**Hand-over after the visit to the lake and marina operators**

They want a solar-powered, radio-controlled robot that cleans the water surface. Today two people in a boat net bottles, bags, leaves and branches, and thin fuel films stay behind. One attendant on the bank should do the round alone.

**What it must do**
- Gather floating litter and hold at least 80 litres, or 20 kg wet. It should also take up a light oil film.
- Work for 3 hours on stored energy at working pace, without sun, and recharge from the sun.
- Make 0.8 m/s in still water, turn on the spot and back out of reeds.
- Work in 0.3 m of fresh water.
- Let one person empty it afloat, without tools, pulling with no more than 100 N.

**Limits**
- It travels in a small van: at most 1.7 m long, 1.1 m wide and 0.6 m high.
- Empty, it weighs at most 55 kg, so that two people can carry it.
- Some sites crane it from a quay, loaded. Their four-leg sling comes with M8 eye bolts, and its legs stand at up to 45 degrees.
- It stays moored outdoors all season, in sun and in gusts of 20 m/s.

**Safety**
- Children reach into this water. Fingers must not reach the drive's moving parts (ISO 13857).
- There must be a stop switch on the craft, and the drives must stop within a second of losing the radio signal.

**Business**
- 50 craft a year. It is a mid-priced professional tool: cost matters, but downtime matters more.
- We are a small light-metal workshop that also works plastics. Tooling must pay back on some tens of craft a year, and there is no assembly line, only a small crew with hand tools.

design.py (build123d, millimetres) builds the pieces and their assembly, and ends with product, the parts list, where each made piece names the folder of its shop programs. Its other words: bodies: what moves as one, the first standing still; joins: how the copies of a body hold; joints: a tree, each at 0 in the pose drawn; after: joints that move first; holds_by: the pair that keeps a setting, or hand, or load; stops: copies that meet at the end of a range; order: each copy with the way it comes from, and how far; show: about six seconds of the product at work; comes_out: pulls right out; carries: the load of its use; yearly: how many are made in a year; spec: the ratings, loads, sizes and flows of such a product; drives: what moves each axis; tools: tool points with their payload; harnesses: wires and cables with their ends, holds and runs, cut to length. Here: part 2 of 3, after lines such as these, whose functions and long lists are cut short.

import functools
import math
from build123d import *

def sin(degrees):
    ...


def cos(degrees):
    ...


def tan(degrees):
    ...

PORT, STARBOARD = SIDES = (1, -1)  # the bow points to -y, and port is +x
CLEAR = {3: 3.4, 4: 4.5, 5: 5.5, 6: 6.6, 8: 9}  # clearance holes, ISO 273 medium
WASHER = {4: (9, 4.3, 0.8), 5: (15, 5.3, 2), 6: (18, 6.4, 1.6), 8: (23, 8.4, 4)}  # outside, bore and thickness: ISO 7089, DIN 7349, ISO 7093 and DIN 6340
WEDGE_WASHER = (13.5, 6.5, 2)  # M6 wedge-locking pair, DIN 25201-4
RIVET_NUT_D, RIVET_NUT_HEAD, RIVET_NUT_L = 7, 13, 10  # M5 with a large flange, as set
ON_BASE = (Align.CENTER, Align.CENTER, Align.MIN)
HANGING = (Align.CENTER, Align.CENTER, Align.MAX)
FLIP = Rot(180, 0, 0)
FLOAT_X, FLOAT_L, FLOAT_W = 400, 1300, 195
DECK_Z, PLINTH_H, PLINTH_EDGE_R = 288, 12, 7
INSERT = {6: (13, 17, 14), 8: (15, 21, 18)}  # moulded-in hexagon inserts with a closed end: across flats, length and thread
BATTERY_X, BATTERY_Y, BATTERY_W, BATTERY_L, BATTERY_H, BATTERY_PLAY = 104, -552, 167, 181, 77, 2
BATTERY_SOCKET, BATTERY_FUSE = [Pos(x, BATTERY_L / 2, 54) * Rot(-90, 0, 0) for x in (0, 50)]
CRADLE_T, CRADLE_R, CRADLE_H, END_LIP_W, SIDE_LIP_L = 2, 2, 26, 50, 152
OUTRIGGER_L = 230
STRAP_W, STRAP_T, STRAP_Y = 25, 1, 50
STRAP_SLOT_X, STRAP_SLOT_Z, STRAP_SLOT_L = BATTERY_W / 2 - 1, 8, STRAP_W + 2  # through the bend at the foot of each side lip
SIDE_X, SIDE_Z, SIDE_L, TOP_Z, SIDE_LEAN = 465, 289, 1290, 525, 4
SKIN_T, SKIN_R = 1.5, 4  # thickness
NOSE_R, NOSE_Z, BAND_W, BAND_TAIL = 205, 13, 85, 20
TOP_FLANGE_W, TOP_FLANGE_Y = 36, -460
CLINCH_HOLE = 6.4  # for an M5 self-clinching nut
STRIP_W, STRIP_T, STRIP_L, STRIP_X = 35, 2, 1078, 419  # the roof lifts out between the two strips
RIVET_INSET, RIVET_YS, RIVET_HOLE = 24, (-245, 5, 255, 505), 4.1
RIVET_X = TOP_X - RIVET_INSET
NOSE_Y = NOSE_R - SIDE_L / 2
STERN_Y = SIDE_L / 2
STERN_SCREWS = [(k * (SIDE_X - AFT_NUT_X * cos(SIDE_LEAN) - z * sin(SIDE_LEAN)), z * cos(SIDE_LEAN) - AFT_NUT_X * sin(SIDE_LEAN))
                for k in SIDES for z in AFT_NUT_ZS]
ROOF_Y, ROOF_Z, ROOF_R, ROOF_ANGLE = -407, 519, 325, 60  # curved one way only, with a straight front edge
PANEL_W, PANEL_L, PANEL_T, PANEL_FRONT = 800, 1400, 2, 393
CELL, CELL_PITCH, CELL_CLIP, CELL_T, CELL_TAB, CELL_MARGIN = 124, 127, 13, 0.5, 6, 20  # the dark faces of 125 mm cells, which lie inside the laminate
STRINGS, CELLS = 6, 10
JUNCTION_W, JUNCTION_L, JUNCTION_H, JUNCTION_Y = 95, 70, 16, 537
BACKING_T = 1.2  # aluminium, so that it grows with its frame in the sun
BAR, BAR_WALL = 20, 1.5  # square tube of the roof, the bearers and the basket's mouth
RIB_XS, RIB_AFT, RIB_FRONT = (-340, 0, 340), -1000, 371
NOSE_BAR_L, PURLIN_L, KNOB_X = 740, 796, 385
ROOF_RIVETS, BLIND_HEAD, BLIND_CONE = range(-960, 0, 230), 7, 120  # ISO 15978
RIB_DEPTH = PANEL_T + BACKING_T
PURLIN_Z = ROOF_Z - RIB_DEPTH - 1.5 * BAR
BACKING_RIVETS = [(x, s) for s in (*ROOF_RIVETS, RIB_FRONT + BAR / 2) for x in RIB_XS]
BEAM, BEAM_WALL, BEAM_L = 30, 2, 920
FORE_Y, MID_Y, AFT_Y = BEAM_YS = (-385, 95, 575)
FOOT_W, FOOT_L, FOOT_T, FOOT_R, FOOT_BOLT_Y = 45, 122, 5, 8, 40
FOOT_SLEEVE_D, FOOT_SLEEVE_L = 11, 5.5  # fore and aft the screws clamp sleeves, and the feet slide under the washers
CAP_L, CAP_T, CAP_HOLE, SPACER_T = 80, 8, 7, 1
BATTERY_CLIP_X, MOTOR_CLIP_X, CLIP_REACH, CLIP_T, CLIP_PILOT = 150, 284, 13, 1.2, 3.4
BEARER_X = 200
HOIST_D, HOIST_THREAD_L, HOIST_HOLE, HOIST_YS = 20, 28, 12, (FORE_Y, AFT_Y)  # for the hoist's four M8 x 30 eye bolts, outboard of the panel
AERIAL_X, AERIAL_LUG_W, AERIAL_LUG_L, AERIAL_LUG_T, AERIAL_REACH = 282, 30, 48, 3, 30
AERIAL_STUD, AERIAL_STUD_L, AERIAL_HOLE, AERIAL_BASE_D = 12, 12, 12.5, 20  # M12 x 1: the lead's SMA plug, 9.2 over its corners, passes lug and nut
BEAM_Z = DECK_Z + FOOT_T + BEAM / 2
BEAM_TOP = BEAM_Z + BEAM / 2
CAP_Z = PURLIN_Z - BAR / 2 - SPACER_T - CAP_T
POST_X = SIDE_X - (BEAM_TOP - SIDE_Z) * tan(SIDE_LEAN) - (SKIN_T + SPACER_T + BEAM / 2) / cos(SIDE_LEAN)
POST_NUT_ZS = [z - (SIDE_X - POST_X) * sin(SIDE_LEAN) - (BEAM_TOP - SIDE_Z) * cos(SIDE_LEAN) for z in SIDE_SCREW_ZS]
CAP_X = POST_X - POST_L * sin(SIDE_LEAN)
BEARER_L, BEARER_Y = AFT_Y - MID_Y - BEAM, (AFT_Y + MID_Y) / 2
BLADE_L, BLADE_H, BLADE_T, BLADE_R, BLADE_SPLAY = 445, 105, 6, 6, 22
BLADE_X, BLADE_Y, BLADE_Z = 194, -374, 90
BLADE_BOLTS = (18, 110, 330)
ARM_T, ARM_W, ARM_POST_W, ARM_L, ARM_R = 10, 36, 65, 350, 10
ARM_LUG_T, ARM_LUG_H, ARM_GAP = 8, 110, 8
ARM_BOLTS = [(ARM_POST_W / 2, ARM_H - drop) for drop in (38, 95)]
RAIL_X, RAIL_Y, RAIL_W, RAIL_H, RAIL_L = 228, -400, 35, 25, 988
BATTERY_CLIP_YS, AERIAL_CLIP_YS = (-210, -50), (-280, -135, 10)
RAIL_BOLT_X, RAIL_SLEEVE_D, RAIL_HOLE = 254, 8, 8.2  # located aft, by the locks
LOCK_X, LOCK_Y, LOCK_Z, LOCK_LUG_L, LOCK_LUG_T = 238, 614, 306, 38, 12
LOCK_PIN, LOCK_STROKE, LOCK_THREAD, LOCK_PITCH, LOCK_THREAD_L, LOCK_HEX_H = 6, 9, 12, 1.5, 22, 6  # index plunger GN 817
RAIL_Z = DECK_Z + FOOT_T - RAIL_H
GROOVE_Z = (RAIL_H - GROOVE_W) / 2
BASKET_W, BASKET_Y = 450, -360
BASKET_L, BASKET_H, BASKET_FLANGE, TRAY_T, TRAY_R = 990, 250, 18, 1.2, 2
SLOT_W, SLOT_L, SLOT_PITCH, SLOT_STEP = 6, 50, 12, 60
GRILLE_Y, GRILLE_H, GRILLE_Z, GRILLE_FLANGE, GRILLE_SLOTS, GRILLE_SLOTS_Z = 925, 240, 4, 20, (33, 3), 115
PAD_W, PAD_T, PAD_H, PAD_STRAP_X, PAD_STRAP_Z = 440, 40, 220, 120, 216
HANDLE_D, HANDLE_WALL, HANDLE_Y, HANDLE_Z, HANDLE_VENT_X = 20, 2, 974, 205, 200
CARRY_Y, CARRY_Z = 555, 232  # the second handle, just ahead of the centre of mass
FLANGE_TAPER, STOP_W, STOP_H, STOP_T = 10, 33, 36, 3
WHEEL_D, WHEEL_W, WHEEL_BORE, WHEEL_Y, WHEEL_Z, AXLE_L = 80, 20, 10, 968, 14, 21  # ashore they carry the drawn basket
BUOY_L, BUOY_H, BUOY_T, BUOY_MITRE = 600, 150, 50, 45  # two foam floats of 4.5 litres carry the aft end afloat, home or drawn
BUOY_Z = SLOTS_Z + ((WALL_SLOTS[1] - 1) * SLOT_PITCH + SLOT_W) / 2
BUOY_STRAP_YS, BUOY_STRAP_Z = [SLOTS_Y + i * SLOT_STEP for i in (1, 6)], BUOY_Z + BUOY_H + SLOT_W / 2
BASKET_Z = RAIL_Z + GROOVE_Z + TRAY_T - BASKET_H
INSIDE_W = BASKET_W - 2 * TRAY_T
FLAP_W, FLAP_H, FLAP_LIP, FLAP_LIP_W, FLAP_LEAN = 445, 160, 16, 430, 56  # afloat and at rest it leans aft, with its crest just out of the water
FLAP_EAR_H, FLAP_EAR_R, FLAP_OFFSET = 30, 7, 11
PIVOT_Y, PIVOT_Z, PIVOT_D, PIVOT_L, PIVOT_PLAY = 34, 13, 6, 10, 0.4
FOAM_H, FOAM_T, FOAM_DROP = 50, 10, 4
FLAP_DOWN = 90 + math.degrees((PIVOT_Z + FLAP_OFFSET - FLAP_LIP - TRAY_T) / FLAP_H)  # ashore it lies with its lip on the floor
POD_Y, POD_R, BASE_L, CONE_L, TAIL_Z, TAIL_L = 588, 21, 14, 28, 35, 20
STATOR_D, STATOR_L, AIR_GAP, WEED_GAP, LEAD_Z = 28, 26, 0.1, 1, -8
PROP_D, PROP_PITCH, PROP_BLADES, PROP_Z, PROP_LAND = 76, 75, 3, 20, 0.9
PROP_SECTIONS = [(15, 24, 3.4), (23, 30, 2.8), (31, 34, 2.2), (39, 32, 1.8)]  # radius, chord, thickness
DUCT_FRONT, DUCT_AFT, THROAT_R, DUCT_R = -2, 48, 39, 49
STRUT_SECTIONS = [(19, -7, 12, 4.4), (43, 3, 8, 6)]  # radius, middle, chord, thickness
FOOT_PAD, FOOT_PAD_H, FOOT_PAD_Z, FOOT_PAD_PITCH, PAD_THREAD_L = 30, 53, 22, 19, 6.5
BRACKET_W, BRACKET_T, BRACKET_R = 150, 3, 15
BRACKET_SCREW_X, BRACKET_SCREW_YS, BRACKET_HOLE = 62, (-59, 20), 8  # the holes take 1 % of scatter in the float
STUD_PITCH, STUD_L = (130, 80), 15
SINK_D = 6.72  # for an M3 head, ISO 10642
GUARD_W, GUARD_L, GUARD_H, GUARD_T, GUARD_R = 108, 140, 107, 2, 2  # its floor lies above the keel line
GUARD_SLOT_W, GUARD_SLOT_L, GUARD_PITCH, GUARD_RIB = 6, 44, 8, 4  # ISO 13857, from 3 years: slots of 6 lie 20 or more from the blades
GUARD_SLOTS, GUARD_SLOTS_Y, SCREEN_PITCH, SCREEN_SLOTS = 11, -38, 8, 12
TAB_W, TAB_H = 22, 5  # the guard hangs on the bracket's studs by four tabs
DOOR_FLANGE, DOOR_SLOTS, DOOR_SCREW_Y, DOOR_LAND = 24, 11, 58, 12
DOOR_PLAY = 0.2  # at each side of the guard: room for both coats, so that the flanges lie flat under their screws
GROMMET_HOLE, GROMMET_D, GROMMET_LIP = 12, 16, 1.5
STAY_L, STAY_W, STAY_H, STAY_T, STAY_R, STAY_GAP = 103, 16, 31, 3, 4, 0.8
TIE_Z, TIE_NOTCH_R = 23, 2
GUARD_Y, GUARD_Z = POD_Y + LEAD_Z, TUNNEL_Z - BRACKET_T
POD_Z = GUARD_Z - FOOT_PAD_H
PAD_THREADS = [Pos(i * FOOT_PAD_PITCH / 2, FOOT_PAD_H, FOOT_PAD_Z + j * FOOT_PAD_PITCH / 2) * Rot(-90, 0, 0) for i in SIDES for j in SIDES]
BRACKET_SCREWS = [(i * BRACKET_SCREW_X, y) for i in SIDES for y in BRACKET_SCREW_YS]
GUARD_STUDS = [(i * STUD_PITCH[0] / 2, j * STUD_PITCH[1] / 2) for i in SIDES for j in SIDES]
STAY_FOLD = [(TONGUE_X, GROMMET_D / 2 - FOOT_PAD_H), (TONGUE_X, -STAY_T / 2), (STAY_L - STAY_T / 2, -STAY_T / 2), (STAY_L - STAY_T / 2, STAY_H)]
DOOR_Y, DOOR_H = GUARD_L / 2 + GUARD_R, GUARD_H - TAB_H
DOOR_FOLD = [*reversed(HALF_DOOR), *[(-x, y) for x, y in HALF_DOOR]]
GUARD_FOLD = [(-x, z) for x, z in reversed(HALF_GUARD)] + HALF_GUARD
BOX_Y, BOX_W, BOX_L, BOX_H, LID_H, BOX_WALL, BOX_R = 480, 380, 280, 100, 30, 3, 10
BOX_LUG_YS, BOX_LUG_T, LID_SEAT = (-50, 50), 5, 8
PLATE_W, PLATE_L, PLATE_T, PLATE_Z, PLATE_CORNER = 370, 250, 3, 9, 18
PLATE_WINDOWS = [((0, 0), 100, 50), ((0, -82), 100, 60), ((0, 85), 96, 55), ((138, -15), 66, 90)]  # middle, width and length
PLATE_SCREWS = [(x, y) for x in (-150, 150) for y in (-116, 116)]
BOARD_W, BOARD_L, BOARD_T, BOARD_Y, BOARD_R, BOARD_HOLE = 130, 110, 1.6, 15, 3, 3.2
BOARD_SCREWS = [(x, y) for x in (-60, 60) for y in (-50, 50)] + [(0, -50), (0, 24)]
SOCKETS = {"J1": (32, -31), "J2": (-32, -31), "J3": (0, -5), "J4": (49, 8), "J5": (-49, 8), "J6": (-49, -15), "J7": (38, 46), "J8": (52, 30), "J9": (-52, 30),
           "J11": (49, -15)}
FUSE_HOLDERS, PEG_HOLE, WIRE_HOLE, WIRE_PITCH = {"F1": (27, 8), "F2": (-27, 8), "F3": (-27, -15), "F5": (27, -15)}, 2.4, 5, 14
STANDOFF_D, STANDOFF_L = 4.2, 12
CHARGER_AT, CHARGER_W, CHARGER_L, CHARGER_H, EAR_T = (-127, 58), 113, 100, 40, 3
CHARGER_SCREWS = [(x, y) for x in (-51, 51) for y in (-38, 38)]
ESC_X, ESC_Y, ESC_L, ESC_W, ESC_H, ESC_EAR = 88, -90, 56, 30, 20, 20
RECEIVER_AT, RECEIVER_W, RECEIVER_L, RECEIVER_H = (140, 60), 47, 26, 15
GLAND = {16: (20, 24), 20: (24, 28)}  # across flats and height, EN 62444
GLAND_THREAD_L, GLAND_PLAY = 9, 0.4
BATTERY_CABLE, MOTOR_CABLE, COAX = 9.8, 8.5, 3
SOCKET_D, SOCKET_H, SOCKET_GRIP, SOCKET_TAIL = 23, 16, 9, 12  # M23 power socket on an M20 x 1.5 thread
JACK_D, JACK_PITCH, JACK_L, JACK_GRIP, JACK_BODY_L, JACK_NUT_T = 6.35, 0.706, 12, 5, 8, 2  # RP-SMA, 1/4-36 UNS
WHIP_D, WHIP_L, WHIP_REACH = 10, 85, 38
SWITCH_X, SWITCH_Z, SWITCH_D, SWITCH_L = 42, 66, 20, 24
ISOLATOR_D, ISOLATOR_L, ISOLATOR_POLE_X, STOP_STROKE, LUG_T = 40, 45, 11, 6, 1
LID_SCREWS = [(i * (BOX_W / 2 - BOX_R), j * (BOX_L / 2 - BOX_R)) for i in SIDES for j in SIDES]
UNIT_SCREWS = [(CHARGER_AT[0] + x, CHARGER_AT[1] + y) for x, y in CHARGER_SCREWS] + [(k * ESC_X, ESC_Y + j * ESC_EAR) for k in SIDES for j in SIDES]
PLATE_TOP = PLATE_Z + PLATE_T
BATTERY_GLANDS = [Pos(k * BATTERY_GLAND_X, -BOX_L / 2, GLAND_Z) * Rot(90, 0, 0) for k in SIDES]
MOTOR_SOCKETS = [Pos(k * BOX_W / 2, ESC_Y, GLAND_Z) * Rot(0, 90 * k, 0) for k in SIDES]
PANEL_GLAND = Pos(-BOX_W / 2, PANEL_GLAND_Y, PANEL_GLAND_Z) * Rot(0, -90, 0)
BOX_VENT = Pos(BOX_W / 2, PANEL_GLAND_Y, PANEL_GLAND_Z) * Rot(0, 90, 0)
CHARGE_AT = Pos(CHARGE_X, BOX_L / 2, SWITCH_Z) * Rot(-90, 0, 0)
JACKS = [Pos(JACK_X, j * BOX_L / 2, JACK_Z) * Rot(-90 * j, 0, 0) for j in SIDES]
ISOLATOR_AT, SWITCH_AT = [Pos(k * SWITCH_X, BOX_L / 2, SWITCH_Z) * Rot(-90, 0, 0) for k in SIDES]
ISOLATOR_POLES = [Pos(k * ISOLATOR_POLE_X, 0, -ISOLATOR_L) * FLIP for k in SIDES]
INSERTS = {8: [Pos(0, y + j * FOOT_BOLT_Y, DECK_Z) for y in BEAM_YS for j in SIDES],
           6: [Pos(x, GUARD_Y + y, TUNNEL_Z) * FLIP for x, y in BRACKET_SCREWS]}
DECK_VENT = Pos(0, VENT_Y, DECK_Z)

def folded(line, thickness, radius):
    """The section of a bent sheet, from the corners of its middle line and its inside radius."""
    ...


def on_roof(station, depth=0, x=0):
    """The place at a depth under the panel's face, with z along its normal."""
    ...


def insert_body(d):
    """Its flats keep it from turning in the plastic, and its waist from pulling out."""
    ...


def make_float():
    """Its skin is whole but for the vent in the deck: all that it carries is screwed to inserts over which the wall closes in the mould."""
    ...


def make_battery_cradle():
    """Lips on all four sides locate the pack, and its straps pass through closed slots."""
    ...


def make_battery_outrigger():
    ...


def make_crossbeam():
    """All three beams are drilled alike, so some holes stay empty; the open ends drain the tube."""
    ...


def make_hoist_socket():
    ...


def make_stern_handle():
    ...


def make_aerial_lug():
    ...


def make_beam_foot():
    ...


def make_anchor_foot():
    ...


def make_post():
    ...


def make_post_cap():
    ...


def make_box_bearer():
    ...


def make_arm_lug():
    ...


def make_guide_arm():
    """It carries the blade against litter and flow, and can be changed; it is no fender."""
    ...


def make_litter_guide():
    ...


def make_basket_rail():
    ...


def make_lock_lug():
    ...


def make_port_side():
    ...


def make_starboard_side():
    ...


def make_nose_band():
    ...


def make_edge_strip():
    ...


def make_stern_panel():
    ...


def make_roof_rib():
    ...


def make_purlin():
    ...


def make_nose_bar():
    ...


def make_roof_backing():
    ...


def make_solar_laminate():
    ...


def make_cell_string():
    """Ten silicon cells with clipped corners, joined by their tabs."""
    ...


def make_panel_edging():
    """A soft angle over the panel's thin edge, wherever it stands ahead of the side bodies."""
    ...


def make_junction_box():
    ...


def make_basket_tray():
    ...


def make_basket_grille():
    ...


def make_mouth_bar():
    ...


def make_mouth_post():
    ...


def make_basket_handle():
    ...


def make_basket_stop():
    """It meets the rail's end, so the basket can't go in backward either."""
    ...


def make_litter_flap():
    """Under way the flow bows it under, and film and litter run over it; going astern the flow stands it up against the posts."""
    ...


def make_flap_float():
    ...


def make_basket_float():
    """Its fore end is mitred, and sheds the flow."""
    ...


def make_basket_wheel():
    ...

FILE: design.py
# ---- Thruster

def make_thruster():
    """The fixed part: the motor's pod, on four struts in the duct."""
    lip, outlet = (THROAT_R + DUCT_R) / 2, THROAT_R + 1.5
    with BuildPart() as strut:
        for radius, z, chord, thickness in STRUT_SECTIONS:
            with BuildSketch(Plane.YZ.offset(radius)), Locations((0, z)):
                SlotOverall(chord, thickness, rotation=90)
        loft()
    with BuildPart() as thruster:
        with BuildSketch(Plane.XZ):  # foil section
            with BuildLine():
                inside = Polyline((outlet + 2, DUCT_AFT), (outlet, DUCT_AFT), (THROAT_R, TAIL_Z - 5), (THROAT_R, DUCT_FRONT + lip - THROAT_R))
                nose = JernArc(inside @ 1, (0, -1), lip - THROAT_R, 180)
                TangentArc(nose @ 1, inside @ 0, tangent=(0, 1))
            make_face()
        revolve(axis=Axis.Z)
        with BuildSketch(Plane.XZ.offset(-FOOT_PAD_H)), Locations((0, FOOT_PAD_Z)):
            RectangleRounded(FOOT_PAD, FOOT_PAD, 5)
        extrude(amount=FOOT_PAD_H - outlet)
        Cylinder(POD_R, BASE_L, align=HANGING)
        Cylinder(STATOR_D / 2, STATOR_L, align=ON_BASE)
        for z, length, side in ((-BASE_L, CONE_L, Align.MAX), (TAIL_Z, TAIL_L, Align.MIN)):  # nose and tail cones
            with BuildSketch(Plane.XZ), Locations((0, z)):
                Ellipse(POD_R, length)
                Rectangle(2 * POD_R, 2 * length, align=(Align.MIN, side), mode=Mode.INTERSECT)
            revolve(axis=Axis.Z)
        with PolarLocations(0, 4, 45):
            add(strut.part)
        for turn in (45, 135):  # the tail cone's four fins
            with BuildSketch(Plane.YZ.rotated((0, 0, turn))), Locations((0, (TAIL_Z + DUCT_AFT) / 2)):
                SlotOverall(DUCT_AFT - TAIL_Z - 2, 2.4, rotation=90)
            extrude(amount=outlet + 1, both=True)
        with Locations(PAD_THREADS):
            Hole(3 / 2, PAD_THREAD_L)  # M3
    return thruster.part


@functools.cache
def make_port_propeller():
    with BuildPart() as blade:
        for radius, chord, thickness in PROP_SECTIONS:
            with BuildSketch(Plane(origin=(radius, 0, PROP_Z), x_dir=(0, math.tau * radius, PROP_PITCH), z_dir=(1, 0, 0))):
                with BuildLine():  # a lens that works both ways
                    for k in (1, -1):
                        back = ThreePointArc((-k * chord / 2, k * PROP_LAND / 2), (0, k * thickness / 2), (k * chord / 2, k * PROP_LAND / 2))
                        Line(back @ 1, (k * chord / 2, -k * PROP_LAND / 2))
                make_face()
        loft()
        Cylinder(PROP_D / 2, 2 * PROP_Z, align=ON_BASE, mode=Mode.INTERSECT)
    with BuildPart() as propeller:
        with Locations((0, 0, WEED_GAP)):
            Cylinder(POD_R, TAIL_Z - 2 * WEED_GAP, align=ON_BASE)
        with PolarLocations(0, PROP_BLADES, 60):
            add(blade.part)
        Cylinder(STATOR_D / 2 + AIR_GAP, STATOR_L, align=ON_BASE, mode=Mode.SUBTRACT)
    return propeller.part


def make_starboard_propeller():
    with BuildPart() as propeller:
        mirror(make_port_propeller(), Plane.XZ)
    return propeller.part


def bracket_outline():
    with BuildSketch() as outline:
        RectangleRounded(BRACKET_W, GUARD_L, BRACKET_R)
        with Locations(BRACKET_SCREWS):
            Circle(BRACKET_HOLE / 2, mode=Mode.SUBTRACT)
    return outline.sketch


def make_thruster_bracket():
    with BuildPart() as bracket:
        extrude(bracket_outline(), -BRACKET_T)
        with Locations((0, FOOT_PAD_Z - LEAD_Z)), GridLocations(FOOT_PAD_PITCH, FOOT_PAD_PITCH, 2, 2):
            CounterSinkHole(CLEAR[3] / 2, SINK_D / 2, counter_sink_angle=90)
        with Locations(GUARD_STUDS):
            Hole(5 / 2)
    return bracket.part


def guard_slots():
    """The slots in the guard's floor or in one of its walls."""
    with BuildSketch() as slots:
        for x in [(i - GUARD_SLOTS // 2) * GUARD_PITCH for i in range(GUARD_SLOTS)]:
            land = DOOR_LAND if abs(x) <= GUARD_PITCH else 0  # the middle three slots stop short of the door's nut
            with Locations((x, GUARD_SLOTS_Y + land / 2)):
                SlotOverall(GUARD_SLOT_L - land, GUARD_SLOT_W, rotation=90)
        mirror(about=Plane.XZ)
    return slots.sketch


def make_intake_guard():
    """With a screen ahead and a door astern it cages the thruster, and comes off without it; turned round, it suits the other float."""
    slots, section = guard_slots(), folded(GUARD_FOLD, GUARD_T, GUARD_R)
    with BuildPart() as guard:
        with BuildSketch(Plane.XZ):
            add(section)
            Rectangle(2 * BRACKET_W, 2 * TAB_H, mode=Mode.SUBTRACT)
        extrude(amount=GUARD_L / 2, both=True)
        with BuildSketch(*[Plane.XZ.offset(j * STUD_PITCH[1] / 2) for j in SIDES]):
            add(section)
        extrude(amount=TAB_W / 2, both=True)
        with Locations(GUARD_STUDS):
            Hole(CLEAR[6] / 2)
        for normal in ((0, 0, 1), (1, 0, 0)):
            with BuildSketch(Plane(origin=(0, 0, -FOOT_PAD_H), x_dir=Vector(0, 1, 0).cross(Vector(normal)), z_dir=normal)):
                add(slots)
            extrude(amount=GUARD_W, both=True, mode=Mode.SUBTRACT)
        with Locations(Plane.YZ), Locations([(j * DOOR_SCREW_Y, -FOOT_PAD_H) for j in SIDES]):
            Hole(CLINCH_HOLE / 2)
        with BuildSketch(Plane.YZ):  # open slot for the lead and its grommet
            SlotCenterToCenter(2 * FOOT_PAD_H, GROMMET_HOLE, rotation=90)
        extrude(amount=-GUARD_W, mode=Mode.SUBTRACT)
    return guard.part


def door_slots():
    with BuildSketch() as slots:
        with GridLocations(SCREEN_PITCH, GUARD_SLOT_L + GUARD_RIB, DOOR_SLOTS, 2):
            SlotOverall(GUARD_SLOT_L, GUARD_SLOT_W, rotation=90)
    return slots.sketch


def make_guard_door():
    """After two screws it draws off astern, with the craft on the ground, and bares a fouled propeller."""
    with BuildPart() as door:
        with BuildSketch(Plane.XY.offset(-GUARD_H)):
            add(folded(DOOR_FOLD, GUARD_T, GUARD_R))
        extrude(amount=DOOR_H, dir=(0, 0, 1))
        with BuildSketch(Plane.XZ.offset(-DOOR_Y)), Locations((0, DOOR_H / 2 - GUARD_H)):
            add(door_slots())
        extrude(amount=-GUARD_T, mode=Mode.SUBTRACT)
        with Locations(Plane.YZ), Locations((DOOR_SCREW_Y, -FOOT_PAD_H)):
            Hole(CLEAR[5] / 2)
    return door.part


def make_guard_screen():
    with BuildPart() as screen:
        with BuildSketch() as outline:
            Rectangle(GUARD_W - 2 * GUARD_T, GUARD_H - GUARD_T)
            fillet(outline.vertices().group_by(Axis.Y)[0], GUARD_R)
            with GridLocations(SCREEN_PITCH, GUARD_SLOT_L + GUARD_RIB, SCREEN_SLOTS, 2):
                SlotOverall(GUARD_SLOT_L, GUARD_SLOT_W, rotation=90, mode=Mode.SUBTRACT)
        extrude(amount=GUARD_T / 2, both=True)
    return screen.part


def make_cable_stay():
    """Welded under the bracket: its tongue shuts the guard's slot over the grommet, and the lead is tied to its other leg."""
    with BuildPart() as stay:
        with BuildSketch(Plane.XZ):
            add(folded(STAY_FOLD, STAY_T, STAY_R))
        extrude(amount=STAY_W / 2, both=True)
        with Locations(Plane.YZ), Locations([(k * STAY_W / 2, TIE_Z) for k in SIDES]):  # waist for the cable tie
            Hole(TIE_NOTCH_R, 2 * STAY_L)
    return stay.part


# ---- Electronics

def plate_outline():
    with BuildSketch() as outline:
        Rectangle(PLATE_W, PLATE_L)
        chamfer(outline.vertices(), PLATE_CORNER)
        with Locations(PLATE_SCREWS):
            Circle(CLEAR[4] / 2, mode=Mode.SUBTRACT)
        for middle, width, length in PLATE_WINDOWS:
            with Locations(middle):
                RectangleRounded(width, length, 8, mode=Mode.SUBTRACT)
    return outline.sketch


def make_mounting_plate():
    with BuildPart() as plate:
        extrude(plate_outline(), PLATE_T)
        with Locations(UNIT_SCREWS):
            Hole(3 / 2)  # M3
        with Locations((0, BOARD_Y)), Locations(BOARD_SCREWS):
            Hole(STANDOFF_D / 2)
    return plate.part


def make_control_board():
    with BuildPart() as board:
        with BuildSketch():
            RectangleRounded(BOARD_W, BOARD_L, BOARD_R)
            with Locations(BOARD_SCREWS):
                Circle(BOARD_HOLE / 2, mode=Mode.SUBTRACT)
            with Locations(*FUSE_HOLDERS.values()):
                Circle(PEG_HOLE / 2, mode=Mode.SUBTRACT)
            with Locations(SOCKETS["J3"]), GridLocations(0, WIRE_PITCH, 1, 2):
                Circle(WIRE_HOLE / 2, mode=Mode.SUBTRACT)
        extrude(amount=BOARD_T)
    return board.part


def box_half(height):
    """The enclosure's tub or lid, open upward, with its four corner posts."""
    with BuildPart() as half:
        with BuildSketch():
            RectangleRounded(BOX_W, BOX_L, BOX_R)
        extrude(amount=height)
        with BuildSketch(Plane.XY.offset(BOX_WALL)):
            Rectangle(BOX_W - 2 * BOX_WALL, BOX_L - 2 * BOX_WALL)
            with GridLocations(BOX_W, BOX_L, 2, 2):
                RectangleRounded(3.4 * BOX_R, 3.4 * BOX_R, 6, mode=Mode.SUBTRACT)
        extrude(amount=height, mode=Mode.SUBTRACT)
    return half.part


def make_electronics_box():
    with BuildPart() as box:
        add(box_half(BOX_H))
        with BuildSketch(), Locations([(k * BEARER_X, y) for k in SIDES for y in BOX_LUG_YS]):
            RectangleRounded(24, 24, 2)
            Circle(CLEAR[5] / 2, mode=Mode.SUBTRACT)
        extrude(amount=BOX_LUG_T)
        with BuildSketch(Plane.XY.offset(BOX_WALL)), Locations(PLATE_SCREWS):
            Circle(6)
            Circle(4 / 2, mode=Mode.SUBTRACT)
        extrude(amount=PLATE_Z - BOX_WALL)
        with Locations((0, 0, BOX_H)), Locations(LID_SCREWS):
            Hole(4 / 2, 12)
        for places, d in ((BATTERY_GLANDS + MOTOR_SOCKETS + [CHARGE_AT], 20), ([PANEL_GLAND], 16), ([BOX_VENT], 12), (JACKS, JACK_D),
                          ([SWITCH_AT], SWITCH_D), ([ISOLATOR_AT], ISOLATOR_D)):
            with Locations(places):
                Hole((d + GLAND_PLAY) / 2, BOX_WALL + 1)
    return box.part


def make_box_lid():
    with BuildPart() as lid:
        add(box_half(LID_H))
        with Locations(Rot(180, 0, 0)), Locations(LID_SCREWS):
            CounterBoreHole(CLEAR[4] / 2, 4.5, LID_H - LID_SEAT)
    return lid.part


def make_battery():
    with BuildPart() as battery:
        Box(BATTERY_W, BATTERY_L, BATTERY_H, align=ON_BASE)
        fillet(battery.edges().filter_by(Axis.X), 6)
        with Locations(BATTERY_FUSE):  # screw cap of the fuse
            Cylinder(14, 8, align=ON_BASE)
        with Locations(BATTERY_SOCKET):
            Cylinder(SOCKET_D / 2, SOCKET_H, align=ON_BASE)
    return battery.part


def make_battery_strap():
    """It goes over the pack, through the cradle's slots and under the outrigger."""
    half = [(BAR / 2, -CRADLE_T - BAR), (STRAP_SLOT_X, -CRADLE_T), (BATTERY_W / 2, 0), (BATTERY_W / 2, BATTERY_H)]
    loop = half + [(-x, z) for x, z in reversed(half)]
    with BuildPart() as strap:
        with BuildSketch(Plane.XZ):
            Polygon(*loop, align=None)
            offset(amount=STRAP_T)
            Polygon(*loop, align=None, mode=Mode.SUBTRACT)
        extrude(amount=STRAP_W / 2, both=True)
    return strap.part


def make_solar_charger():
    with BuildPart() as charger:
        with BuildSketch():
            RectangleRounded(CHARGER_W, CHARGER_L, 5)
            with Locations(CHARGER_SCREWS):
                Circle(CLEAR[3] / 2, mode=Mode.SUBTRACT)
        extrude(amount=EAR_T)
        Box(CHARGER_W - 22, CHARGER_L, CHARGER_H, align=ON_BASE)
        fillet(charger.edges().group_by(Axis.Z)[-1], 5)
        with Locations((0, -CHARGER_L / 2, CHARGER_H)):  # step over the six terminal screws
            Box(CHARGER_W, 30, 30, mode=Mode.SUBTRACT)
            with Locations((0, 8, -15)), GridLocations(10, 0, 6, 1):
                Hole(2.5, 4)
    return charger.part


def make_speed_controller():
    with BuildPart() as controller:
        Box(ESC_L, ESC_W, ESC_H, align=ON_BASE)
        fillet(controller.edges().filter_by(Axis.X).group_by(Axis.Z)[-1], 3)
        with BuildSketch():
            SlotCenterToCenter(2 * ESC_EAR, 10, rotation=90)
            with GridLocations(0, 2 * ESC_EAR, 1, 2):
                Circle(CLEAR[3] / 2, mode=Mode.SUBTRACT)
        extrude(amount=EAR_T)
    return controller.part


def make_radio_receiver():
    with BuildPart() as receiver:
        Box(RECEIVER_W, RECEIVER_L, RECEIVER_H, align=ON_BASE)
        fillet(receiver.edges().filter_by(Axis.Z), 3)
    return receiver.part


def make_bow_aerial():
    with BuildPart() as aerial:
        Cone(WHIP_D / 2, WHIP_D / 2 - 1, WHIP_L, align=ON_BASE)
        fillet(aerial.edges().sort_by(Axis.Z)[-1], 3)
        Cylinder(AERIAL_BASE_D / 2, 5, align=ON_BASE)
        Cylinder(AERIAL_STUD / 2, AERIAL_STUD_L, align=HANGING)
    return aerial.part


def make_stern_aerial():
    """A whip on an elbow, which stands it up behind the stern panel."""
    with BuildPart() as aerial:
        with Locations(Plane.XZ), Locations((0, WHIP_REACH)):
            Cone(WHIP_D / 2 - 0.5, WHIP_D / 2 - 1, WHIP_L, align=ON_BASE)
        fillet(aerial.edges().sort_by(Axis.Y)[0], 3)
        Cylinder(WHIP_D / 2, WHIP_REACH + WHIP_D / 2 + 1, align=ON_BASE)
        Cylinder(JACK_D / 2, JACK_GRIP, align=ON_BASE, mode=Mode.SUBTRACT)
    return aerial.part


def make_aerial_jack():
    with BuildPart() as jack:
        with BuildSketch():
            RegularPolygon(11 / 2, 6, major_radius=False)
        extrude(amount=-3)
        Cylinder(2, JACK_BODY_L, align=HANGING)
        Cylinder(JACK_D / 2, JACK_L, align=ON_BASE)
    return jack.part


def make_power_socket():
    with BuildPart() as socket:
        with BuildSketch():
            RegularPolygon(26 / 2, 6, major_radius=False)
        extrude(amount=4)
        Cylinder(SOCKET_D / 2, SOCKET_H, align=ON_BASE)
        Cylinder(20 / 2, SOCKET_TAIL, align=HANGING)
    return socket.part


def make_socket_cap():
    with BuildPart() as cap:
        with Locations((0, 0, 3)):
            Cylinder(SOCKET_D / 2 + 2.5, SOCKET_GRIP + 3, align=HANGING)
        fillet(cap.edges().sort_by(Axis.Z)[-1], 2)
        Cylinder(SOCKET_D / 2, SOCKET_GRIP, align=HANGING, mode=Mode.SUBTRACT)
    return cap.part


def make_isolator():
    with BuildPart() as body:
        Cylinder(ISOLATOR_D / 2, ISOLATOR_L, align=HANGING)
        Cylinder(ISOLATOR_D / 2 + 5, 4, align=ON_BASE)
        Cylinder(12, 20, align=ON_BASE)
        with Locations((0, 0, 20)):
            Hole(5.1, 10 + STOP_STROKE)
        with Locations(ISOLATOR_POLES):
            Hole(5 / 2, 10)
    return body.part


def make_stop_button():
    with BuildPart() as button:
        Cylinder(5, 20, align=ON_BASE)
        with Locations((0, 0, 20)):
            Cylinder(20, 14, align=ON_BASE)
        fillet(button.edges().sort_by(Axis.Z)[-1], 9)
    return button.part


def make_panel_switch():
    with BuildPart() as switch:
        Cylinder(SWITCH_D / 2, SWITCH_L, align=HANGING)
        Cylinder(SWITCH_D / 2 + 3, 3, align=ON_BASE)
        Cylinder(SWITCH_D / 2 - 1, 9, align=ON_BASE)
        fillet(switch.edges().sort_by(Axis.Z)[-1], 4)
    return switch.part


# ---- Standard parts

def make_cap_screw(d, length):
    """ISO 4762."""
    head, key = {4: (7, 3), 5: (8.5, 4), 6: (10, 5), 8: (13, 6)}[d]
    with BuildPart() as screw:
        Cylinder(d / 2, length, align=HANGING)
        Cylinder(head / 2, d, align=ON_BASE)
        with BuildSketch(Plane.XY.offset(d)):
            RegularPolygon(key / 2, 6, major_radius=False)
        extrude(amount=-0.55 * d, mode=Mode.SUBTRACT)
    return screw.part


def round_headed(d, length, head, height, key):
    with BuildPart() as screw:
        Cylinder(d / 2, length, align=HANGING)
        Cylinder(head / 2, height, align=ON_BASE)
        fillet(screw.edges().sort_by(Axis.Z)[-1], min(0.8 * height, head / 2 - 0.62 * key))
        with BuildSketch(Plane.XY.offset(height)):
            RegularPolygon(key / 2, 6, major_radius=False)
        extrude(amount=-0.6 * height, mode=Mode.SUBTRACT)
    return screw.part


def make_button_screw(d, length):
    """ISO 7380."""
    head, key = {3: (5.7, 2), 4: (7.6, 2.5), 5: (9.5, 3), 6: (10.5, 4)}[d]
    return round_headed(d, length, head, 0.55 * d, key)


def make_tapping_screw(d, length):
    return round_headed(d, length, 1.9 * d, 0.8 * d, 0.7 * d)


def make_countersunk_screw(d, length):
    """ISO 10642."""
    with BuildPart() as screw:
        Cylinder(d / 2, length, align=HANGING)
        Cone(d / 2, 1.12 * d, 0.62 * d, align=HANGING)
    return screw.part


def make_sleeve(outside, bore, length):
    """A washer, spacer or standoff."""
    with BuildPart() as sleeve:
        Cylinder(outside / 2, length, align=ON_BASE)
        Hole(bore / 2)
    return sleeve.part


def make_washer(d):
    return make_sleeve(*WASHER[d])


def make_nut(d, flats, height, collar=0):
    with BuildPart() as nut:
        with BuildSketch():
            RegularPolygon(flats / 2, 6, major_radius=False)
        extrude(amount=height)
        Cylinder(0.46 * flats, height + collar, align=ON_BASE)
        Hole(d / 2)
    return nut.part


def make_lock_nut(d):
    """ISO 7040."""
    return make_nut(d, *{4: (7, 3.2, 1.8), 5: (8, 4.7, 1.5), 6: (10, 5.2, 1.8), 8: (13, 6.8, 2.4)}[d])


def make_clinch_nut():
    with BuildPart() as nut:
        Cylinder(8.7 / 2, 2, align=ON_BASE)
        Cylinder(CLINCH_HOLE / 2, 0.9, align=HANGING)
        Hole(5 / 2)
    return nut.part


def make_clinch_stud():
    with BuildPart() as stud:
        Cylinder(5 / 2, STUD_L, align=ON_BASE)
        chamfer(stud.edges().sort_by(Axis.Z)[-1], 0.6)
    return stud.part


def make_moulded_insert(d):
    """It lies flush, so that its screw clamps metal on metal and puts no preload on the plastic."""
    with BuildPart() as insert:
        add(insert_body(d))
        Hole(d / 2, INSERT[d][2])
    return insert.part


def make_tube_rivet_nut(wall):
    with BuildPart() as nut:
        Cylinder(RIVET_NUT_D / 2, RIVET_NUT_L, align=HANGING)
        Cylinder(RIVET_NUT_HEAD / 2, SPACER_T, align=ON_BASE)
        with Locations((0, 0, -wall)):
            Cylinder(RIVET_NUT_D / 2 + 1.5, 1.5, align=HANGING)
        Hole(5 / 2)
    return nut.part


def make_star_knob():
    """DIN 6336, 25 across, M5 x 20."""
    with BuildPart() as knob:
        Cylinder(5 / 2, 20, align=HANGING)
        Cylinder(12 / 2, 8, align=ON_BASE)
        with BuildSketch(Plane.XY.offset(8)) as star:
            Circle(25 / 2)
            with PolarLocations(14, 7):
                Circle(3.5, mode=Mode.SUBTRACT)
            fillet(star.vertices(), 1.5)
        extrude(amount=8)
    return knob.part


def make_blind_rivet():
    with BuildPart() as rivet:
        Cylinder(2, BACKING_T + BAR_WALL, align=HANGING)
        Cone(2, BLIND_HEAD / 2, (BLIND_HEAD / 2 - 2) / tan(BLIND_CONE / 2), align=HANGING)
        with Locations((0, 0, -BACKING_T - BAR_WALL)):
            Cylinder(2.8, 3, align=HANGING)
        Hole(1, 3)
    return rivet.part


def make_solid_rivet():
    grip = SKIN_T + STRIP_T
    with BuildPart() as rivet:
        with BuildSketch(Plane.XZ):
            with BuildLine():
                shank = Polyline((3.5, 0), (2, 0), (2, -grip), (3.5, -grip))
                axis = Line((0, 2.4), (0, -grip - 2.4))
                for end in (0, 1):
                    TangentArc(axis @ end, shank @ end, tangent=(1, 0))
            make_face()
        revolve(axis=Axis.Z)
    return rivet.part


def make_gland(thread, cable):
    flats, height = GLAND[thread]
    with BuildPart() as gland:
        Cylinder(flats / 2 - 0.5, height, align=ON_BASE)
        fillet(gland.edges().sort_by(Axis.Z)[-1], 4)
        for z, length in ((0, 4), (8, height - 14)):
            with BuildSketch(Plane.XY.offset(z)):
                RegularPolygon(flats / 2, 6, major_radius=False)
            extrude(amount=length)
        Cylinder(thread / 2, GLAND_THREAD_L, align=HANGING)
        Hole(cable / 2)
    return gland.part


def make_grommet():
    with BuildPart() as grommet:
        Cylinder(GROMMET_HOLE / 2, GUARD_T)
        with Locations([(0, 0, k * (GUARD_T + GROMMET_LIP) / 2) for k in SIDES]):
            Cylinder(GROMMET_D / 2, GROMMET_LIP)
        Hole(MOTOR_CABLE / 2)
    return grommet.part


def make_vent_plug():
    with BuildPart() as vent:
        with BuildSketch():
            RegularPolygon(17 / 2, 6, major_radius=False)
        extrude(amount=6)
        Cylinder(12 / 2, GLAND_THREAD_L, align=HANGING)
        Cylinder(3, GLAND_THREAD_L, align=HANGING, mode=Mode.SUBTRACT)
    return vent.part


def make_cable_clip(cable):
    with BuildPart() as clip:
        with BuildSketch(Plane.XZ):
            Rectangle(CLIP_REACH + 6, 2 * CLIP_T, align=Align.MIN)
            with Locations((0, cable / 2 + CLIP_T)):
                Circle(cable / 2 + CLIP_T)
                Circle(cable / 2, mode=Mode.SUBTRACT)
        extrude(amount=6, both=True)
        with Locations((CLIP_REACH, 0)):
            Hole(CLEAR[4] / 2)
    return clip.part


def make_plunger_body():
    with BuildPart() as body:
        with BuildSketch():
            RegularPolygon(14 / 2, 6, major_radius=False)
        extrude(amount=LOCK_HEX_H)
        Cylinder(LOCK_THREAD / 2, LOCK_THREAD_L, align=HANGING)
        Hole(LOCK_PIN / 2 + 0.03)
        with Locations((0, 0, 2)):  # spring chamber
            Cylinder(4.1, LOCK_STROKE + 2, align=HANGING, mode=Mode.SUBTRACT)
    return body.part


def make_plunger_pin():
    with BuildPart() as pin:
        with Locations((0, 0, LOCK_HEX_H)):
            Cylinder(LOCK_PIN / 2, LOCK_HEX_H + LOCK_THREAD_L + LOCK_STROKE, align=HANGING)
            Cone(7, 23 / 2, 20, align=ON_BASE)
        fillet(pin.edges().sort_by(Axis.Z)[-1], 2.5)
        chamfer(pin.edges().sort_by(Axis.Z)[0], 0.5)
        with Locations((0, 0, -LOCK_STROKE)):
            Cylinder(4, 2, align=ON_BASE)
    return pin.part


def make_strap(*loop):
    """Webbing round a width and a height, hanging from the origin."""
    with BuildPart() as strap:
        with BuildSketch(Plane.YZ):
            Rectangle(*loop, align=(Align.CENTER, Align.MAX))
            offset(amount=STRAP_T)
            Rectangle(*loop, align=(Align.CENTER, Align.MAX), mode=Mode.SUBTRACT)
        extrude(amount=STRAP_W / 2, both=True)
    return strap.part


def make_sorbent_pad():
    with BuildPart() as pad:
        Box(PAD_W, PAD_T, PAD_H, align=(Align.CENTER, Align.MAX, Align.MIN))
        fillet(pad.edges(), 8)
    return pad.part


# ---- Places: port first, then starboard

def turned(k):
    return Rot(0, 0, 90 - 90 * k)


def behind(place, grip):
    """Where the nut goes, on the far side of a grip."""
    return place * Pos(0, 0, -grip) * FLIP


def up(height):
    return Pos(0, 0, height)


def on_blade(k, outward, along=0, height=0):
    root = Plane(origin=(k * BLADE_X, BLADE_Y, BLADE_Z), x_dir=(k * sin(BLADE_SPLAY), -cos(BLADE_SPLAY), 0), z_dir=(-cos(BLADE_SPLAY), -k * sin(BLADE_SPLAY), 0))
    return root.location * Pos(along, height, -k * outward)


floats = [Pos(k * FLOAT_X, 0, 0) for k in SIDES]
inserts = {d: [f * at for f in floats for at in places] for d, places in INSERTS.items()}
foot_sleeves = [at for at in inserts[8] if abs(at.position.Y - MID_Y) > FOOT_L]
foot_washers = [at * up(FOOT_SLEEVE_L if at in foot_sleeves else FOOT_T) for at in inserts[8]]
outriggers = [Pos(k * BATTERY_X, FORE_Y - (BEAM + OUTRIGGER_L) / 2, BEAM_Z) * Rot(0, 0, 90) for k in SIDES]
cradles = [Pos(k * BATTERY_X, BATTERY_Y, BEAM_Z + BAR / 2) for k in SIDES]
batteries = [at * up(CRADLE_T) for at in cradles]
aerial_lug = Pos(AERIAL_X, FORE_Y - BEAM / 2 - AERIAL_REACH, BEAM_Z - BEAM / 2)
beam_ends = [Pos(0, y, 0) * turned(k) for y in BEAM_YS for k in SIDES]
feet = [at * Pos(FLOAT_X, 0, DECK_Z) for at in beam_ends]
posts = [at * Pos(POST_X, 0, BEAM_TOP) * Rot(0, -SIDE_LEAN, 0) for at in beam_ends]
post_nuts = [at * Pos(BEAM / 2, 0, z) * Rot(0, 90, 0) for at in posts[0::2] + posts[1::2] for z in POST_NUT_ZS]

purlin_nuts = [at * Pos(KNOB_X, 0, PURLIN_Z - BAR / 2) * FLIP for at in beam_ends]  # the middle pair only bear on their caps
arm_bolts = [on_blade(k, BLADE_T - ARM_LUG_T, *at) * Rot(90 - 90 * k, 0, 0) for k in SIDES for at in ARM_BOLTS]
blade_bolts = [on_blade(k, 0, x) * Rot(90 - 90 * k, 0, 0) for k in SIDES for x in BLADE_BOLTS]
rail_bolts = [at * Pos(RAIL_BOLT_X, 0, RAIL_Z + RAIL_H + BEAM_WALL) for at in beam_ends]
locks = [Pos(k * LOCK_X, LOCK_Y, LOCK_Z) for k in SIDES]
battery_way = [(RAIL_BOLT_X - CLIP_REACH, y, RAIL_Z + RAIL_H) for y in BATTERY_CLIP_YS] + [(BATTERY_CLIP_X, MID_Y, BEAM_TOP)]
battery_clips = [Pos(k * x, y, z) * turned(k) for k in SIDES for x, y, z in battery_way]
aerial_clips = [Pos(RAIL_BOLT_X + CLIP_REACH, y, RAIL_Z + RAIL_H) * turned(STARBOARD) for y in AERIAL_CLIP_YS]
motor_clips = [Pos(k * MOTOR_CLIP_X, AFT_Y - BEAM / 2, BEAM_Z) * Rot(90, 0, 0) * turned(k) for k in SIDES]
sides = [Pos(k * SIDE_X, 0, SIDE_Z) * Rot(0, -k * SIDE_LEAN, 0) for k in SIDES]
stern_screws = [Pos(x, STERN_Y, SIDE_Z + z) * Rot(-90, 0, 0) for x, z in STERN_SCREWS]
roof = Pos(0, ROOF_Y, ROOF_Z)
basket = Pos(0, BASKET_Y, BASKET_Z)
flap = basket * Pos(0, PIVOT_Y, PIVOT_Z) * Rot(-FLAP_DOWN, 0, 0)
flap_screws = [basket * Pos(k * BASKET_W / 2, PIVOT_Y, PIVOT_Z) * Rot(0, 90 * k, 0) for k in SIDES]
buoy_straps = [basket * Pos(k * (BASKET_W + BUOY_T - TRAY_T) / 2, y, BUOY_Z + BUOY_H) * Rot(0, 0, 90) for k in SIDES for y in BUOY_STRAP_YS]
pad_straps = [basket * Pos(k * PAD_STRAP_X, GRILLE_Y - PAD_T / 2, GRILLE_Z + GRILLE_H) for k in SIDES]  # over the sorbent, which would else float up
axles = [basket * Pos(k * BASKET_W / 2, WHEEL_Y, WHEEL_Z) * Rot(0, 90 * k, 0) for k in SIDES]
wheels = [at * up(WASHER[6][2] + AXLE_L / 2) for at in axles]
pods = [at * Plane(origin=(0, POD_Y, POD_Z), x_dir=(-1, 0, 0), z_dir=(0, 1, 0)).location for at in floats]
guards = [at * Pos(0, GUARD_Y, GUARD_Z) for at in floats]
grommets = [at * Pos(-k * (GUARD_W - GUARD_T) / 2, 0, -FOOT_PAD_H) * Rot(0, 90, 0) for at, k in zip(guards, SIDES)]
stays = [at * turned(-k) for at, k in zip(guards, SIDES)]
guard_studs = [at * Pos(x, y, BRACKET_T) * FLIP for at in guards for x, y in GUARD_STUDS]
guard_screws = [at * Pos(i * GUARD_W / 2, DOOR_SCREW_Y, -FOOT_PAD_H) * Rot(0, 90 * i, 0) for at in guards for i in SIDES]
box = Pos(0, BOX_Y, BEAM_TOP)
box_bolts = [box * Pos(k * BEARER_X, y, BOX_LUG_T) for k in SIDES for y in BOX_LUG_YS]
board = box * Pos(0, BOARD_Y, PLATE_Z + STANDOFF_L)
charger, receiver = box * Pos(*CHARGER_AT, PLATE_TOP), box * Pos(*RECEIVER_AT, PLATE_TOP)
controllers = [box * Pos(k * ESC_X, ESC_Y, PLATE_TOP) for k in SIDES]
large_glands, small_gland = [box * at for at in BATTERY_GLANDS], box * PANEL_GLAND
motor_sockets, charge_socket, jacks = [box * at for at in MOTOR_SOCKETS], box * CHARGE_AT, [box * at for at in JACKS]
isolator, panel_switch, box_vent = box * ISOLATOR_AT, box * SWITCH_AT, box * BOX_VENT


def copies(piece, places):
    return [at * piece for at in places]


if __name__ == "__main__":
    assembly = Compound(children=[
        *copies(make_float(), floats),  # Float
        *copies(make_moulded_insert(8), inserts[8]),  # Foot insert
        *copies(make_moulded_insert(6), inserts[6]),  # Hull insert
        *copies(make_vent_plug(), [at * DECK_VENT for at in floats] + [box_vent]),  # Vent plug
        *copies(make_battery_outrigger(), outriggers),  # Battery outrigger
        *copies(make_battery_cradle(), cradles),  # Battery cradle
        *copies(make_battery(), batteries),  # Battery
        *copies(make_battery_strap(), [at * Pos(0, j * STRAP_Y, 0) for at in batteries for j in SIDES]),  # Battery strap
        *copies(make_crossbeam(), [Pos(0, y, BEAM_Z) for y in BEAM_YS]),  # Crossbeam
        *copies(make_beam_foot(), feet[:2] + feet[4:]),  # Beam foot
        *copies(make_anchor_foot(), feet[2:4]),  # Anchor foot
        *copies(make_sleeve(FOOT_SLEEVE_D, 8.2, FOOT_SLEEVE_L), foot_sleeves),  # Foot sleeve
        *copies(make_washer(8), foot_washers),  # Foot washer
        *copies(make_cap_screw(8, 25), [at * up(WASHER[8][2]) for at in foot_washers]),  # Foot screw
        *copies(make_post(), posts),  # Post
        *copies(make_post_cap(), [at * Pos(CAP_X, 0, CAP_Z) for at in beam_ends]),  # Post cap
        *copies(make_tube_rivet_nut(BEAM_WALL), post_nuts),  # Post rivet nut
        *copies(make_box_bearer(), [Pos(k * BEARER_X, BEARER_Y, BEAM_TOP - BAR / 2) * Rot(0, 0, 90) for k in SIDES]),  # Box bearer
        *copies(make_hoist_socket(), [Pos(k * RIVET_X, y, CAP_Z + CAP_T) for y in HOIST_YS for k in SIDES]),  # Hoist socket
        Pos(0, AFT_Y + BEAM / 2, BEAM_Z) * make_stern_handle(),  # Stern handle-1
        aerial_lug * make_aerial_lug(),  # Aerial lug-1
        *copies(make_arm_lug(), [on_blade(k, BLADE_T - ARM_LUG_T / 2) for k in SIDES]),  # Arm lug
        *copies(make_button_screw(6, 30), arm_bolts),  # Arm screw
        *copies(make_washer(6), [behind(at, ARM_LUG_T + ARM_T) for at in arm_bolts]),  # Arm washer
        *copies(make_lock_nut(6), [behind(at, ARM_LUG_T + ARM_T + WASHER[6][2]) for at in arm_bolts]),  # Arm nut
        *copies(make_guide_arm(), [on_blade(k, BLADE_T + ARM_T / 2) for k in SIDES]),  # Guide arm
        *copies(make_litter_guide(), [on_blade(k, BLADE_T / 2) for k in SIDES]),  # Litter guide
        *copies(make_washer(6), blade_bolts + [behind(at, BLADE_T + ARM_T) for at in blade_bolts]),  # Guide washer
        *copies(make_button_screw(6, 30), [at * up(WASHER[6][2]) for at in blade_bolts]),  # Guide screw
        *copies(make_lock_nut(6), [behind(at, BLADE_T + ARM_T + WASHER[6][2]) for at in blade_bolts]),  # Guide nut
        *copies(make_basket_rail(), [Pos(k * RAIL_X, RAIL_Y, RAIL_Z + RAIL_H / 2) * Rot(0, 90 - 90 * k, 0) for k in SIDES]),  # Basket rail
        *copies(make_cap_screw(5, 40), rail_bolts),  # Rail screw
        *copies(make_sleeve(RAIL_SLEEVE_D, WASHER[5][1], RAIL_H), [behind(at, BEAM_WALL) for at in rail_bolts]),  # Rail sleeve
        *copies(make_washer(5), [behind(at, BEAM_WALL + RAIL_H) for at in rail_bolts]),  # Rail washer
        *copies(make_lock_nut(5), [behind(at, BEAM_WALL + RAIL_H + WASHER[5][2]) for at in rail_bolts]),  # Rail nut
        *copies(make_lock_lug(), locks),  # Lock lug
        locks[0] * make_plunger_body(),  # Plunger body-1
        locks[0] * make_plunger_pin(),  # Plunger pin-1
        locks[1] * make_plunger_body(),  # Catch body-1
        locks[1] * make_plunger_pin(),  # Catch pin-1
        sides[0] * make_port_side(),  # Port side-1
        sides[1] * make_starboard_side(),  # Starboard side-1
        *copies(make_nose_band(), [at * Pos(-k * (SKIN_T + BAND_W / 2), NOSE_Y, NOSE_Z) for at, k in zip(sides, SIDES)]),  # Nose band
        *copies(make_edge_strip(), [Pos(k * STRIP_X, TOP_FLANGE_Y, TOP_Z - SKIN_T - STRIP_T / 2) * Rot(0, 90 - 90 * k, 0) for k in SIDES]),  # Edge strip
        *copies(make_solid_rivet(), [Pos(k * RIVET_X, y, TOP_Z) for k in SIDES for y in RIVET_YS]),  # Strip rivet
        *copies(make_washer(5), [at * up(SPACER_T + SKIN_T) for at in post_nuts] + stern_screws),  # Panel washer
        *copies(make_button_screw(5, 16), [at * up(SPACER_T + SKIN_T + WASHER[5][2]) for at in post_nuts]),  # Side screw
        Pos(0, STERN_Y, SIDE_Z) * make_stern_panel(),  # Stern panel-1
        *copies(make_clinch_nut(), [behind(at, 2 * SKIN_T) for at in stern_screws]),  # Clinch nut
        *copies(make_button_screw(5, 10), [at * up(WASHER[5][2]) for at in stern_screws]),  # Stern screw
        *copies(make_roof_rib(), [roof * Pos(x, 0, 0) for x in RIB_XS]),  # Roof rib
        *copies(make_purlin(), [Pos(0, y, PURLIN_Z) for y in BEAM_YS]),  # Purlin
        roof * on_roof(RIB_FRONT + BAR / 2, RIB_DEPTH + BAR / 2) * make_nose_bar(),  # Nose bar-1
        *copies(make_tube_rivet_nut(BAR_WALL), purlin_nuts),  # Purlin rivet nut
        *copies(make_star_knob(), [at * up(SPACER_T + CAP_T) for at in purlin_nuts[:2] + purlin_nuts[4:]]),  # Roof knob
        roof * make_roof_backing(),  # Roof backing-1
        *copies(make_blind_rivet(), [roof * on_roof(s, PANEL_T, x) for x, s in BACKING_RIVETS]),  # Backing rivet
        roof * make_solar_laminate(),  # Solar laminate-1
        roof * make_panel_edging(),  # Panel edging-1
        *copies(make_cell_string(), [roof * Pos((i - (STRINGS - 1) / 2) * CELL_PITCH, 0, 0) for i in range(STRINGS)]),  # Cell string
        Pos(0, JUNCTION_Y, ROOF_Z) * make_junction_box(),  # Junction box-1
        basket * make_basket_tray(),  # Basket tray-1
        *copies(make_basket_grille(), [basket * Pos(0, y, GRILLE_Z) * turned(k) for y, k in zip((GRILLE_Y, GRILLE_Y - PAD_T), SIDES)]),  # Basket grille
        *copies(make_mouth_bar(), [basket * Pos(0, BAR / 2, z) for z in (TRAY_T + BAR / 2, BASKET_H - BAR / 2)]),  # Mouth bar
        *copies(make_mouth_post(), [basket * Pos(k * (INSIDE_W - BAR) / 2, BAR / 2, (BASKET_H + TRAY_T) / 2) * Rot(0, 90, 0) for k in SIDES]),  # Mouth post
        *copies(make_basket_handle(), [basket * Pos(0, HANDLE_Y, HANDLE_Z), basket * Pos(0, CARRY_Y, CARRY_Z)]),  # Basket handle
        *copies(make_basket_stop(), [Pos(k * BASKET_W / 2, RAIL_Y + RAIL_L + STOP_T / 2, RAIL_Z + GROOVE_Z) * turned(k) * Rot(90, 0, 0) for k in SIDES]),  # Basket stop
        *copies(make_basket_float(), [basket * Pos(k * BASKET_W / 2, BASKET_L, BUOY_Z + BUOY_H / 2) * Rot(0, 90 - 90 * k, 0) for k in SIDES]),  # Basket float
        *copies(make_strap(BUOY_T + TRAY_T, BUOY_H), buoy_straps),  # Float strap
        *copies(make_basket_wheel(), wheels),  # Basket wheel
        *copies(make_sleeve(WHEEL_BORE, 6.2, AXLE_L), [at * up(WASHER[6][2]) for at in axles]),  # Wheel sleeve
        *copies(make_washer(6), [at * up(z) for at in axles for z in (0, WASHER[6][2] + AXLE_L, -TRAY_T - WASHER[6][2])]),  # Wheel washer
        *copies(make_button_screw(6, 35), [at * up(2 * WASHER[6][2] + AXLE_L) for at in axles]),  # Wheel screw
        *copies(make_lock_nut(6), [behind(at, TRAY_T + WASHER[6][2]) for at in axles]),  # Wheel nut
        basket * Pos(0, GRILLE_Y, TRAY_T) * make_sorbent_pad(),  # Sorbent pad-1
        *copies(make_strap(PAD_T + 2 * TRAY_T, GRILLE_H - PAD_STRAP_Z - SLOT_W / 2), pad_straps),  # Pad strap
        flap * make_litter_flap(),  # Litter flap-1
        flap * Pos(0, TRAY_T - FLAP_OFFSET, FLAP_H - FOAM_DROP - FOAM_H / 2) * Rot(-90, 0, 0) * make_flap_float(),  # Flap float-1
        *copies(make_button_screw(4, 20), flap_screws),  # Flap screw
        *copies(make_sleeve(PIVOT_D, WASHER[4][1], PIVOT_L), [behind(at, TRAY_T) for at in flap_screws]),  # Flap sleeve
        *copies(make_washer(4), [behind(at, TRAY_T + PIVOT_L) for at in flap_screws]),  # Flap washer
        *copies(make_lock_nut(4), [behind(at, TRAY_T + PIVOT_L + WASHER[4][2]) for at in flap_screws]),  # Flap nut
        *copies(make_thruster(), pods),  # Thruster
        pods[0] * make_port_propeller(),  # Port propeller-1
        pods[1] * make_starboard_propeller(),  # Starboard propeller-1
        *copies(make_thruster_bracket(), [at * up(BRACKET_T) for at in guards]),  # Thruster bracket
        *copies(make_countersunk_screw(3, 8), [pod * at * up(BRACKET_T) for pod in pods for at in PAD_THREADS]),  # Pad screw
        *copies(make_sleeve(*WEDGE_WASHER), [at * up(BRACKET_T) for at in inserts[6]]),  # Bracket washer
        *copies(make_cap_screw(6, 16), [at * up(BRACKET_T + WEDGE_WASHER[2]) for at in inserts[6]]),  # Bracket screw
        *copies(make_clinch_stud(), guard_studs),  # Guard stud
        *copies(make_intake_guard(), [at * turned(k) for at, k in zip(guards, SIDES)]),  # Intake guard
        *copies(make_guard_screen(), [at * Pos(0, GUARD_T - GUARD_L / 2, (GUARD_T - GUARD_H) / 2) * Rot(90, 0, 0) for at in guards]),  # Guard screen
        *copies(make_washer(5), [at * up(BRACKET_T + GUARD_T) for at in guard_studs]),  # Guard washer
        *copies(make_lock_nut(5), [at * up(BRACKET_T + GUARD_T + WASHER[5][2]) for at in guard_studs]),  # Guard nut
        *copies(make_grommet(), grommets),  # Grommet
        *copies(make_cable_stay(), stays),  # Cable stay
        *copies(make_guard_door(), guards),  # Guard door
        *copies(make_clinch_nut(), [behind(at, GUARD_T) for at in guard_screws]),  # Door nut
        *copies(make_button_screw(5, 8), [at * up(DOOR_PLAY + GUARD_T) for at in guard_screws]),  # Guard screw
        box * make_electronics_box(),  # Electronics box-1
        box * up(BOX_H + LID_H) * FLIP * make_box_lid(),  # Box lid-1
        *copies(make_cap_screw(4, 16), [box * Pos(x, y, BOX_H + LID_SEAT) for x, y in LID_SCREWS]),  # Lid screw
        *copies(make_washer(5), box_bolts),  # Box washer
        *copies(make_cap_screw(5, 16), [behind(at, BOX_LUG_T + BAR_WALL) for at in box_bolts]),  # Box screw
        *copies(make_lock_nut(5), [at * up(WASHER[5][2]) for at in box_bolts]),  # Box nut
        box * up(PLATE_Z) * make_mounting_plate(),  # Mounting plate-1
        *copies(make_button_screw(4, 8), [box * Pos(x, y, PLATE_TOP) for x, y in PLATE_SCREWS]),  # Plate screw
        *copies(make_sleeve(STANDOFF_D, 3, STANDOFF_L), [board * Pos(x, y, -STANDOFF_L) for x, y in BOARD_SCREWS]),  # Standoff
        board * make_control_board(),  # Control board-1
        *copies(make_button_screw(3, 6), [board * Pos(x, y, BOARD_T) for x, y in BOARD_SCREWS]),  # Board screw
        charger * make_solar_charger(),  # Solar charger-1
        *copies(make_speed_controller(), controllers),  # Speed controller
        *copies(make_button_screw(3, 6), [box * Pos(x, y, PLATE_TOP + EAR_T) for x, y in UNIT_SCREWS]),  # Unit screw
        receiver * make_radio_receiver(),  # Radio receiver-1
        *copies(make_gland(20, BATTERY_CABLE), large_glands),  # Large gland
        *copies(make_nut(20, 26, 5), [behind(at, BOX_WALL) for at in large_glands + motor_sockets + [panel_switch, charge_socket]]),  # Large gland nut
        small_gland * make_gland(16, MOTOR_CABLE),  # Small gland-1
        behind(small_gland, BOX_WALL) * make_nut(16, 22, 5),  # Small gland nut-1
        behind(box_vent, BOX_WALL) * make_nut(12, 17, 5),  # Vent nut-1
        *copies(make_power_socket(), motor_sockets),  # Motor socket
        charge_socket * make_power_socket(),  # Charge socket-1
        charge_socket * up(SOCKET_H) * make_socket_cap(),  # Socket cap-1
        *copies(make_aerial_jack(), [at * up(-BOX_WALL) for at in jacks]),  # Aerial jack
        *copies(make_nut(JACK_D, 9, JACK_NUT_T), jacks),  # Aerial nut
        jacks[0] * up(JACK_L - BOX_WALL - JACK_GRIP) * make_stern_aerial(),  # Stern aerial-1
        aerial_lug * FLIP * make_bow_aerial(),  # Bow aerial-1
        aerial_lug * up(AERIAL_LUG_T) * make_nut(AERIAL_STUD, 18, 6),  # Bow aerial nut-1
        *copies(make_button_screw(5, 10), [isolator * at * up(LUG_T) for at in ISOLATOR_POLES]),  # Terminal screw
        isolator * make_isolator(),  # Isolator-1
        isolator * up(10) * make_stop_button(),  # Stop button-1
        behind(isolator, BOX_WALL) * make_nut(ISOLATOR_D, 48, 6),  # Isolator nut-1
        panel_switch * make_panel_switch(),  # Panel switch-1
        *copies(make_cable_clip(BATTERY_CABLE), battery_clips),  # Battery cable clip
        *copies(make_cable_clip(MOTOR_CABLE), motor_clips),  # Motor cable clip
        *copies(make_cable_clip(COAX), aerial_clips),  # Aerial cable clip
        *copies(make_tapping_screw(4.2, 13), [at * Pos(CLIP_REACH, 0, 2 * CLIP_T) for at in battery_clips + aerial_clips + motor_clips]),  # Clip screw
    ])


# ---- The product

ABOVE, BELOW, AHEAD, ASTERN, TO_PORT, TO_STARBOARD = [0, 0, 1], [0, 0, -1], [0, -1, 0], [0, 1, 0], [1, 0, 0], [-1, 0, 0]
HANDS = [(1, PORT, "port"), (2, STARBOARD, "starboard")]
HULL, BLACK, GREY, BRIGHT = "#232326 plastic", "#1d1d20 paint", "#303134 paint", "aluminium"
SHEET, SECTION, STAINLESS, RUBBER = "aluminium 5052-H32", "aluminium 6061-T6", "stainless steel 316", "rubber NBR"
PANEL = "flexible solar panel 190 W 34 V, 1400 x 800"
THRUSTER = "ducted underwater thruster, brushless motor 12 V 180 W, 76 mm, with propellers of both hands and a potted lead"
PLUNGER = "spring index plunger GN 817-6-9-C-NI, M12 x 1.5, with rest position"
CATCH = "spring index plunger GN 817-6-9-B-NI, M12 x 1.5, without rest position"
LOCKS = {"port": ["Plunger body-1", "Plunger pin-1"], "starboard": ["Catch body-1", "Catch pin-1"]}
FEET = [["Beam foot-1", "Beam foot-2"], ["Anchor foot-1", "Anchor foot-2"], ["Beam foot-3", "Beam foot-4"]]
ISOLATOR = "emergency stop isolator switch 48 V 80 A, IP67, latching"
WIRED = "Clip screw-11"  # the harnesses are laid once the last clip is on


def named(piece, first, last=None):
    return [f"{piece}-{i}" for i in range(first, (last or first) + 1)]


def share(piece, n, each):
    """The copies of a piece that belong to side n."""
    return named(piece, each * (n - 1) + 1, each * n)
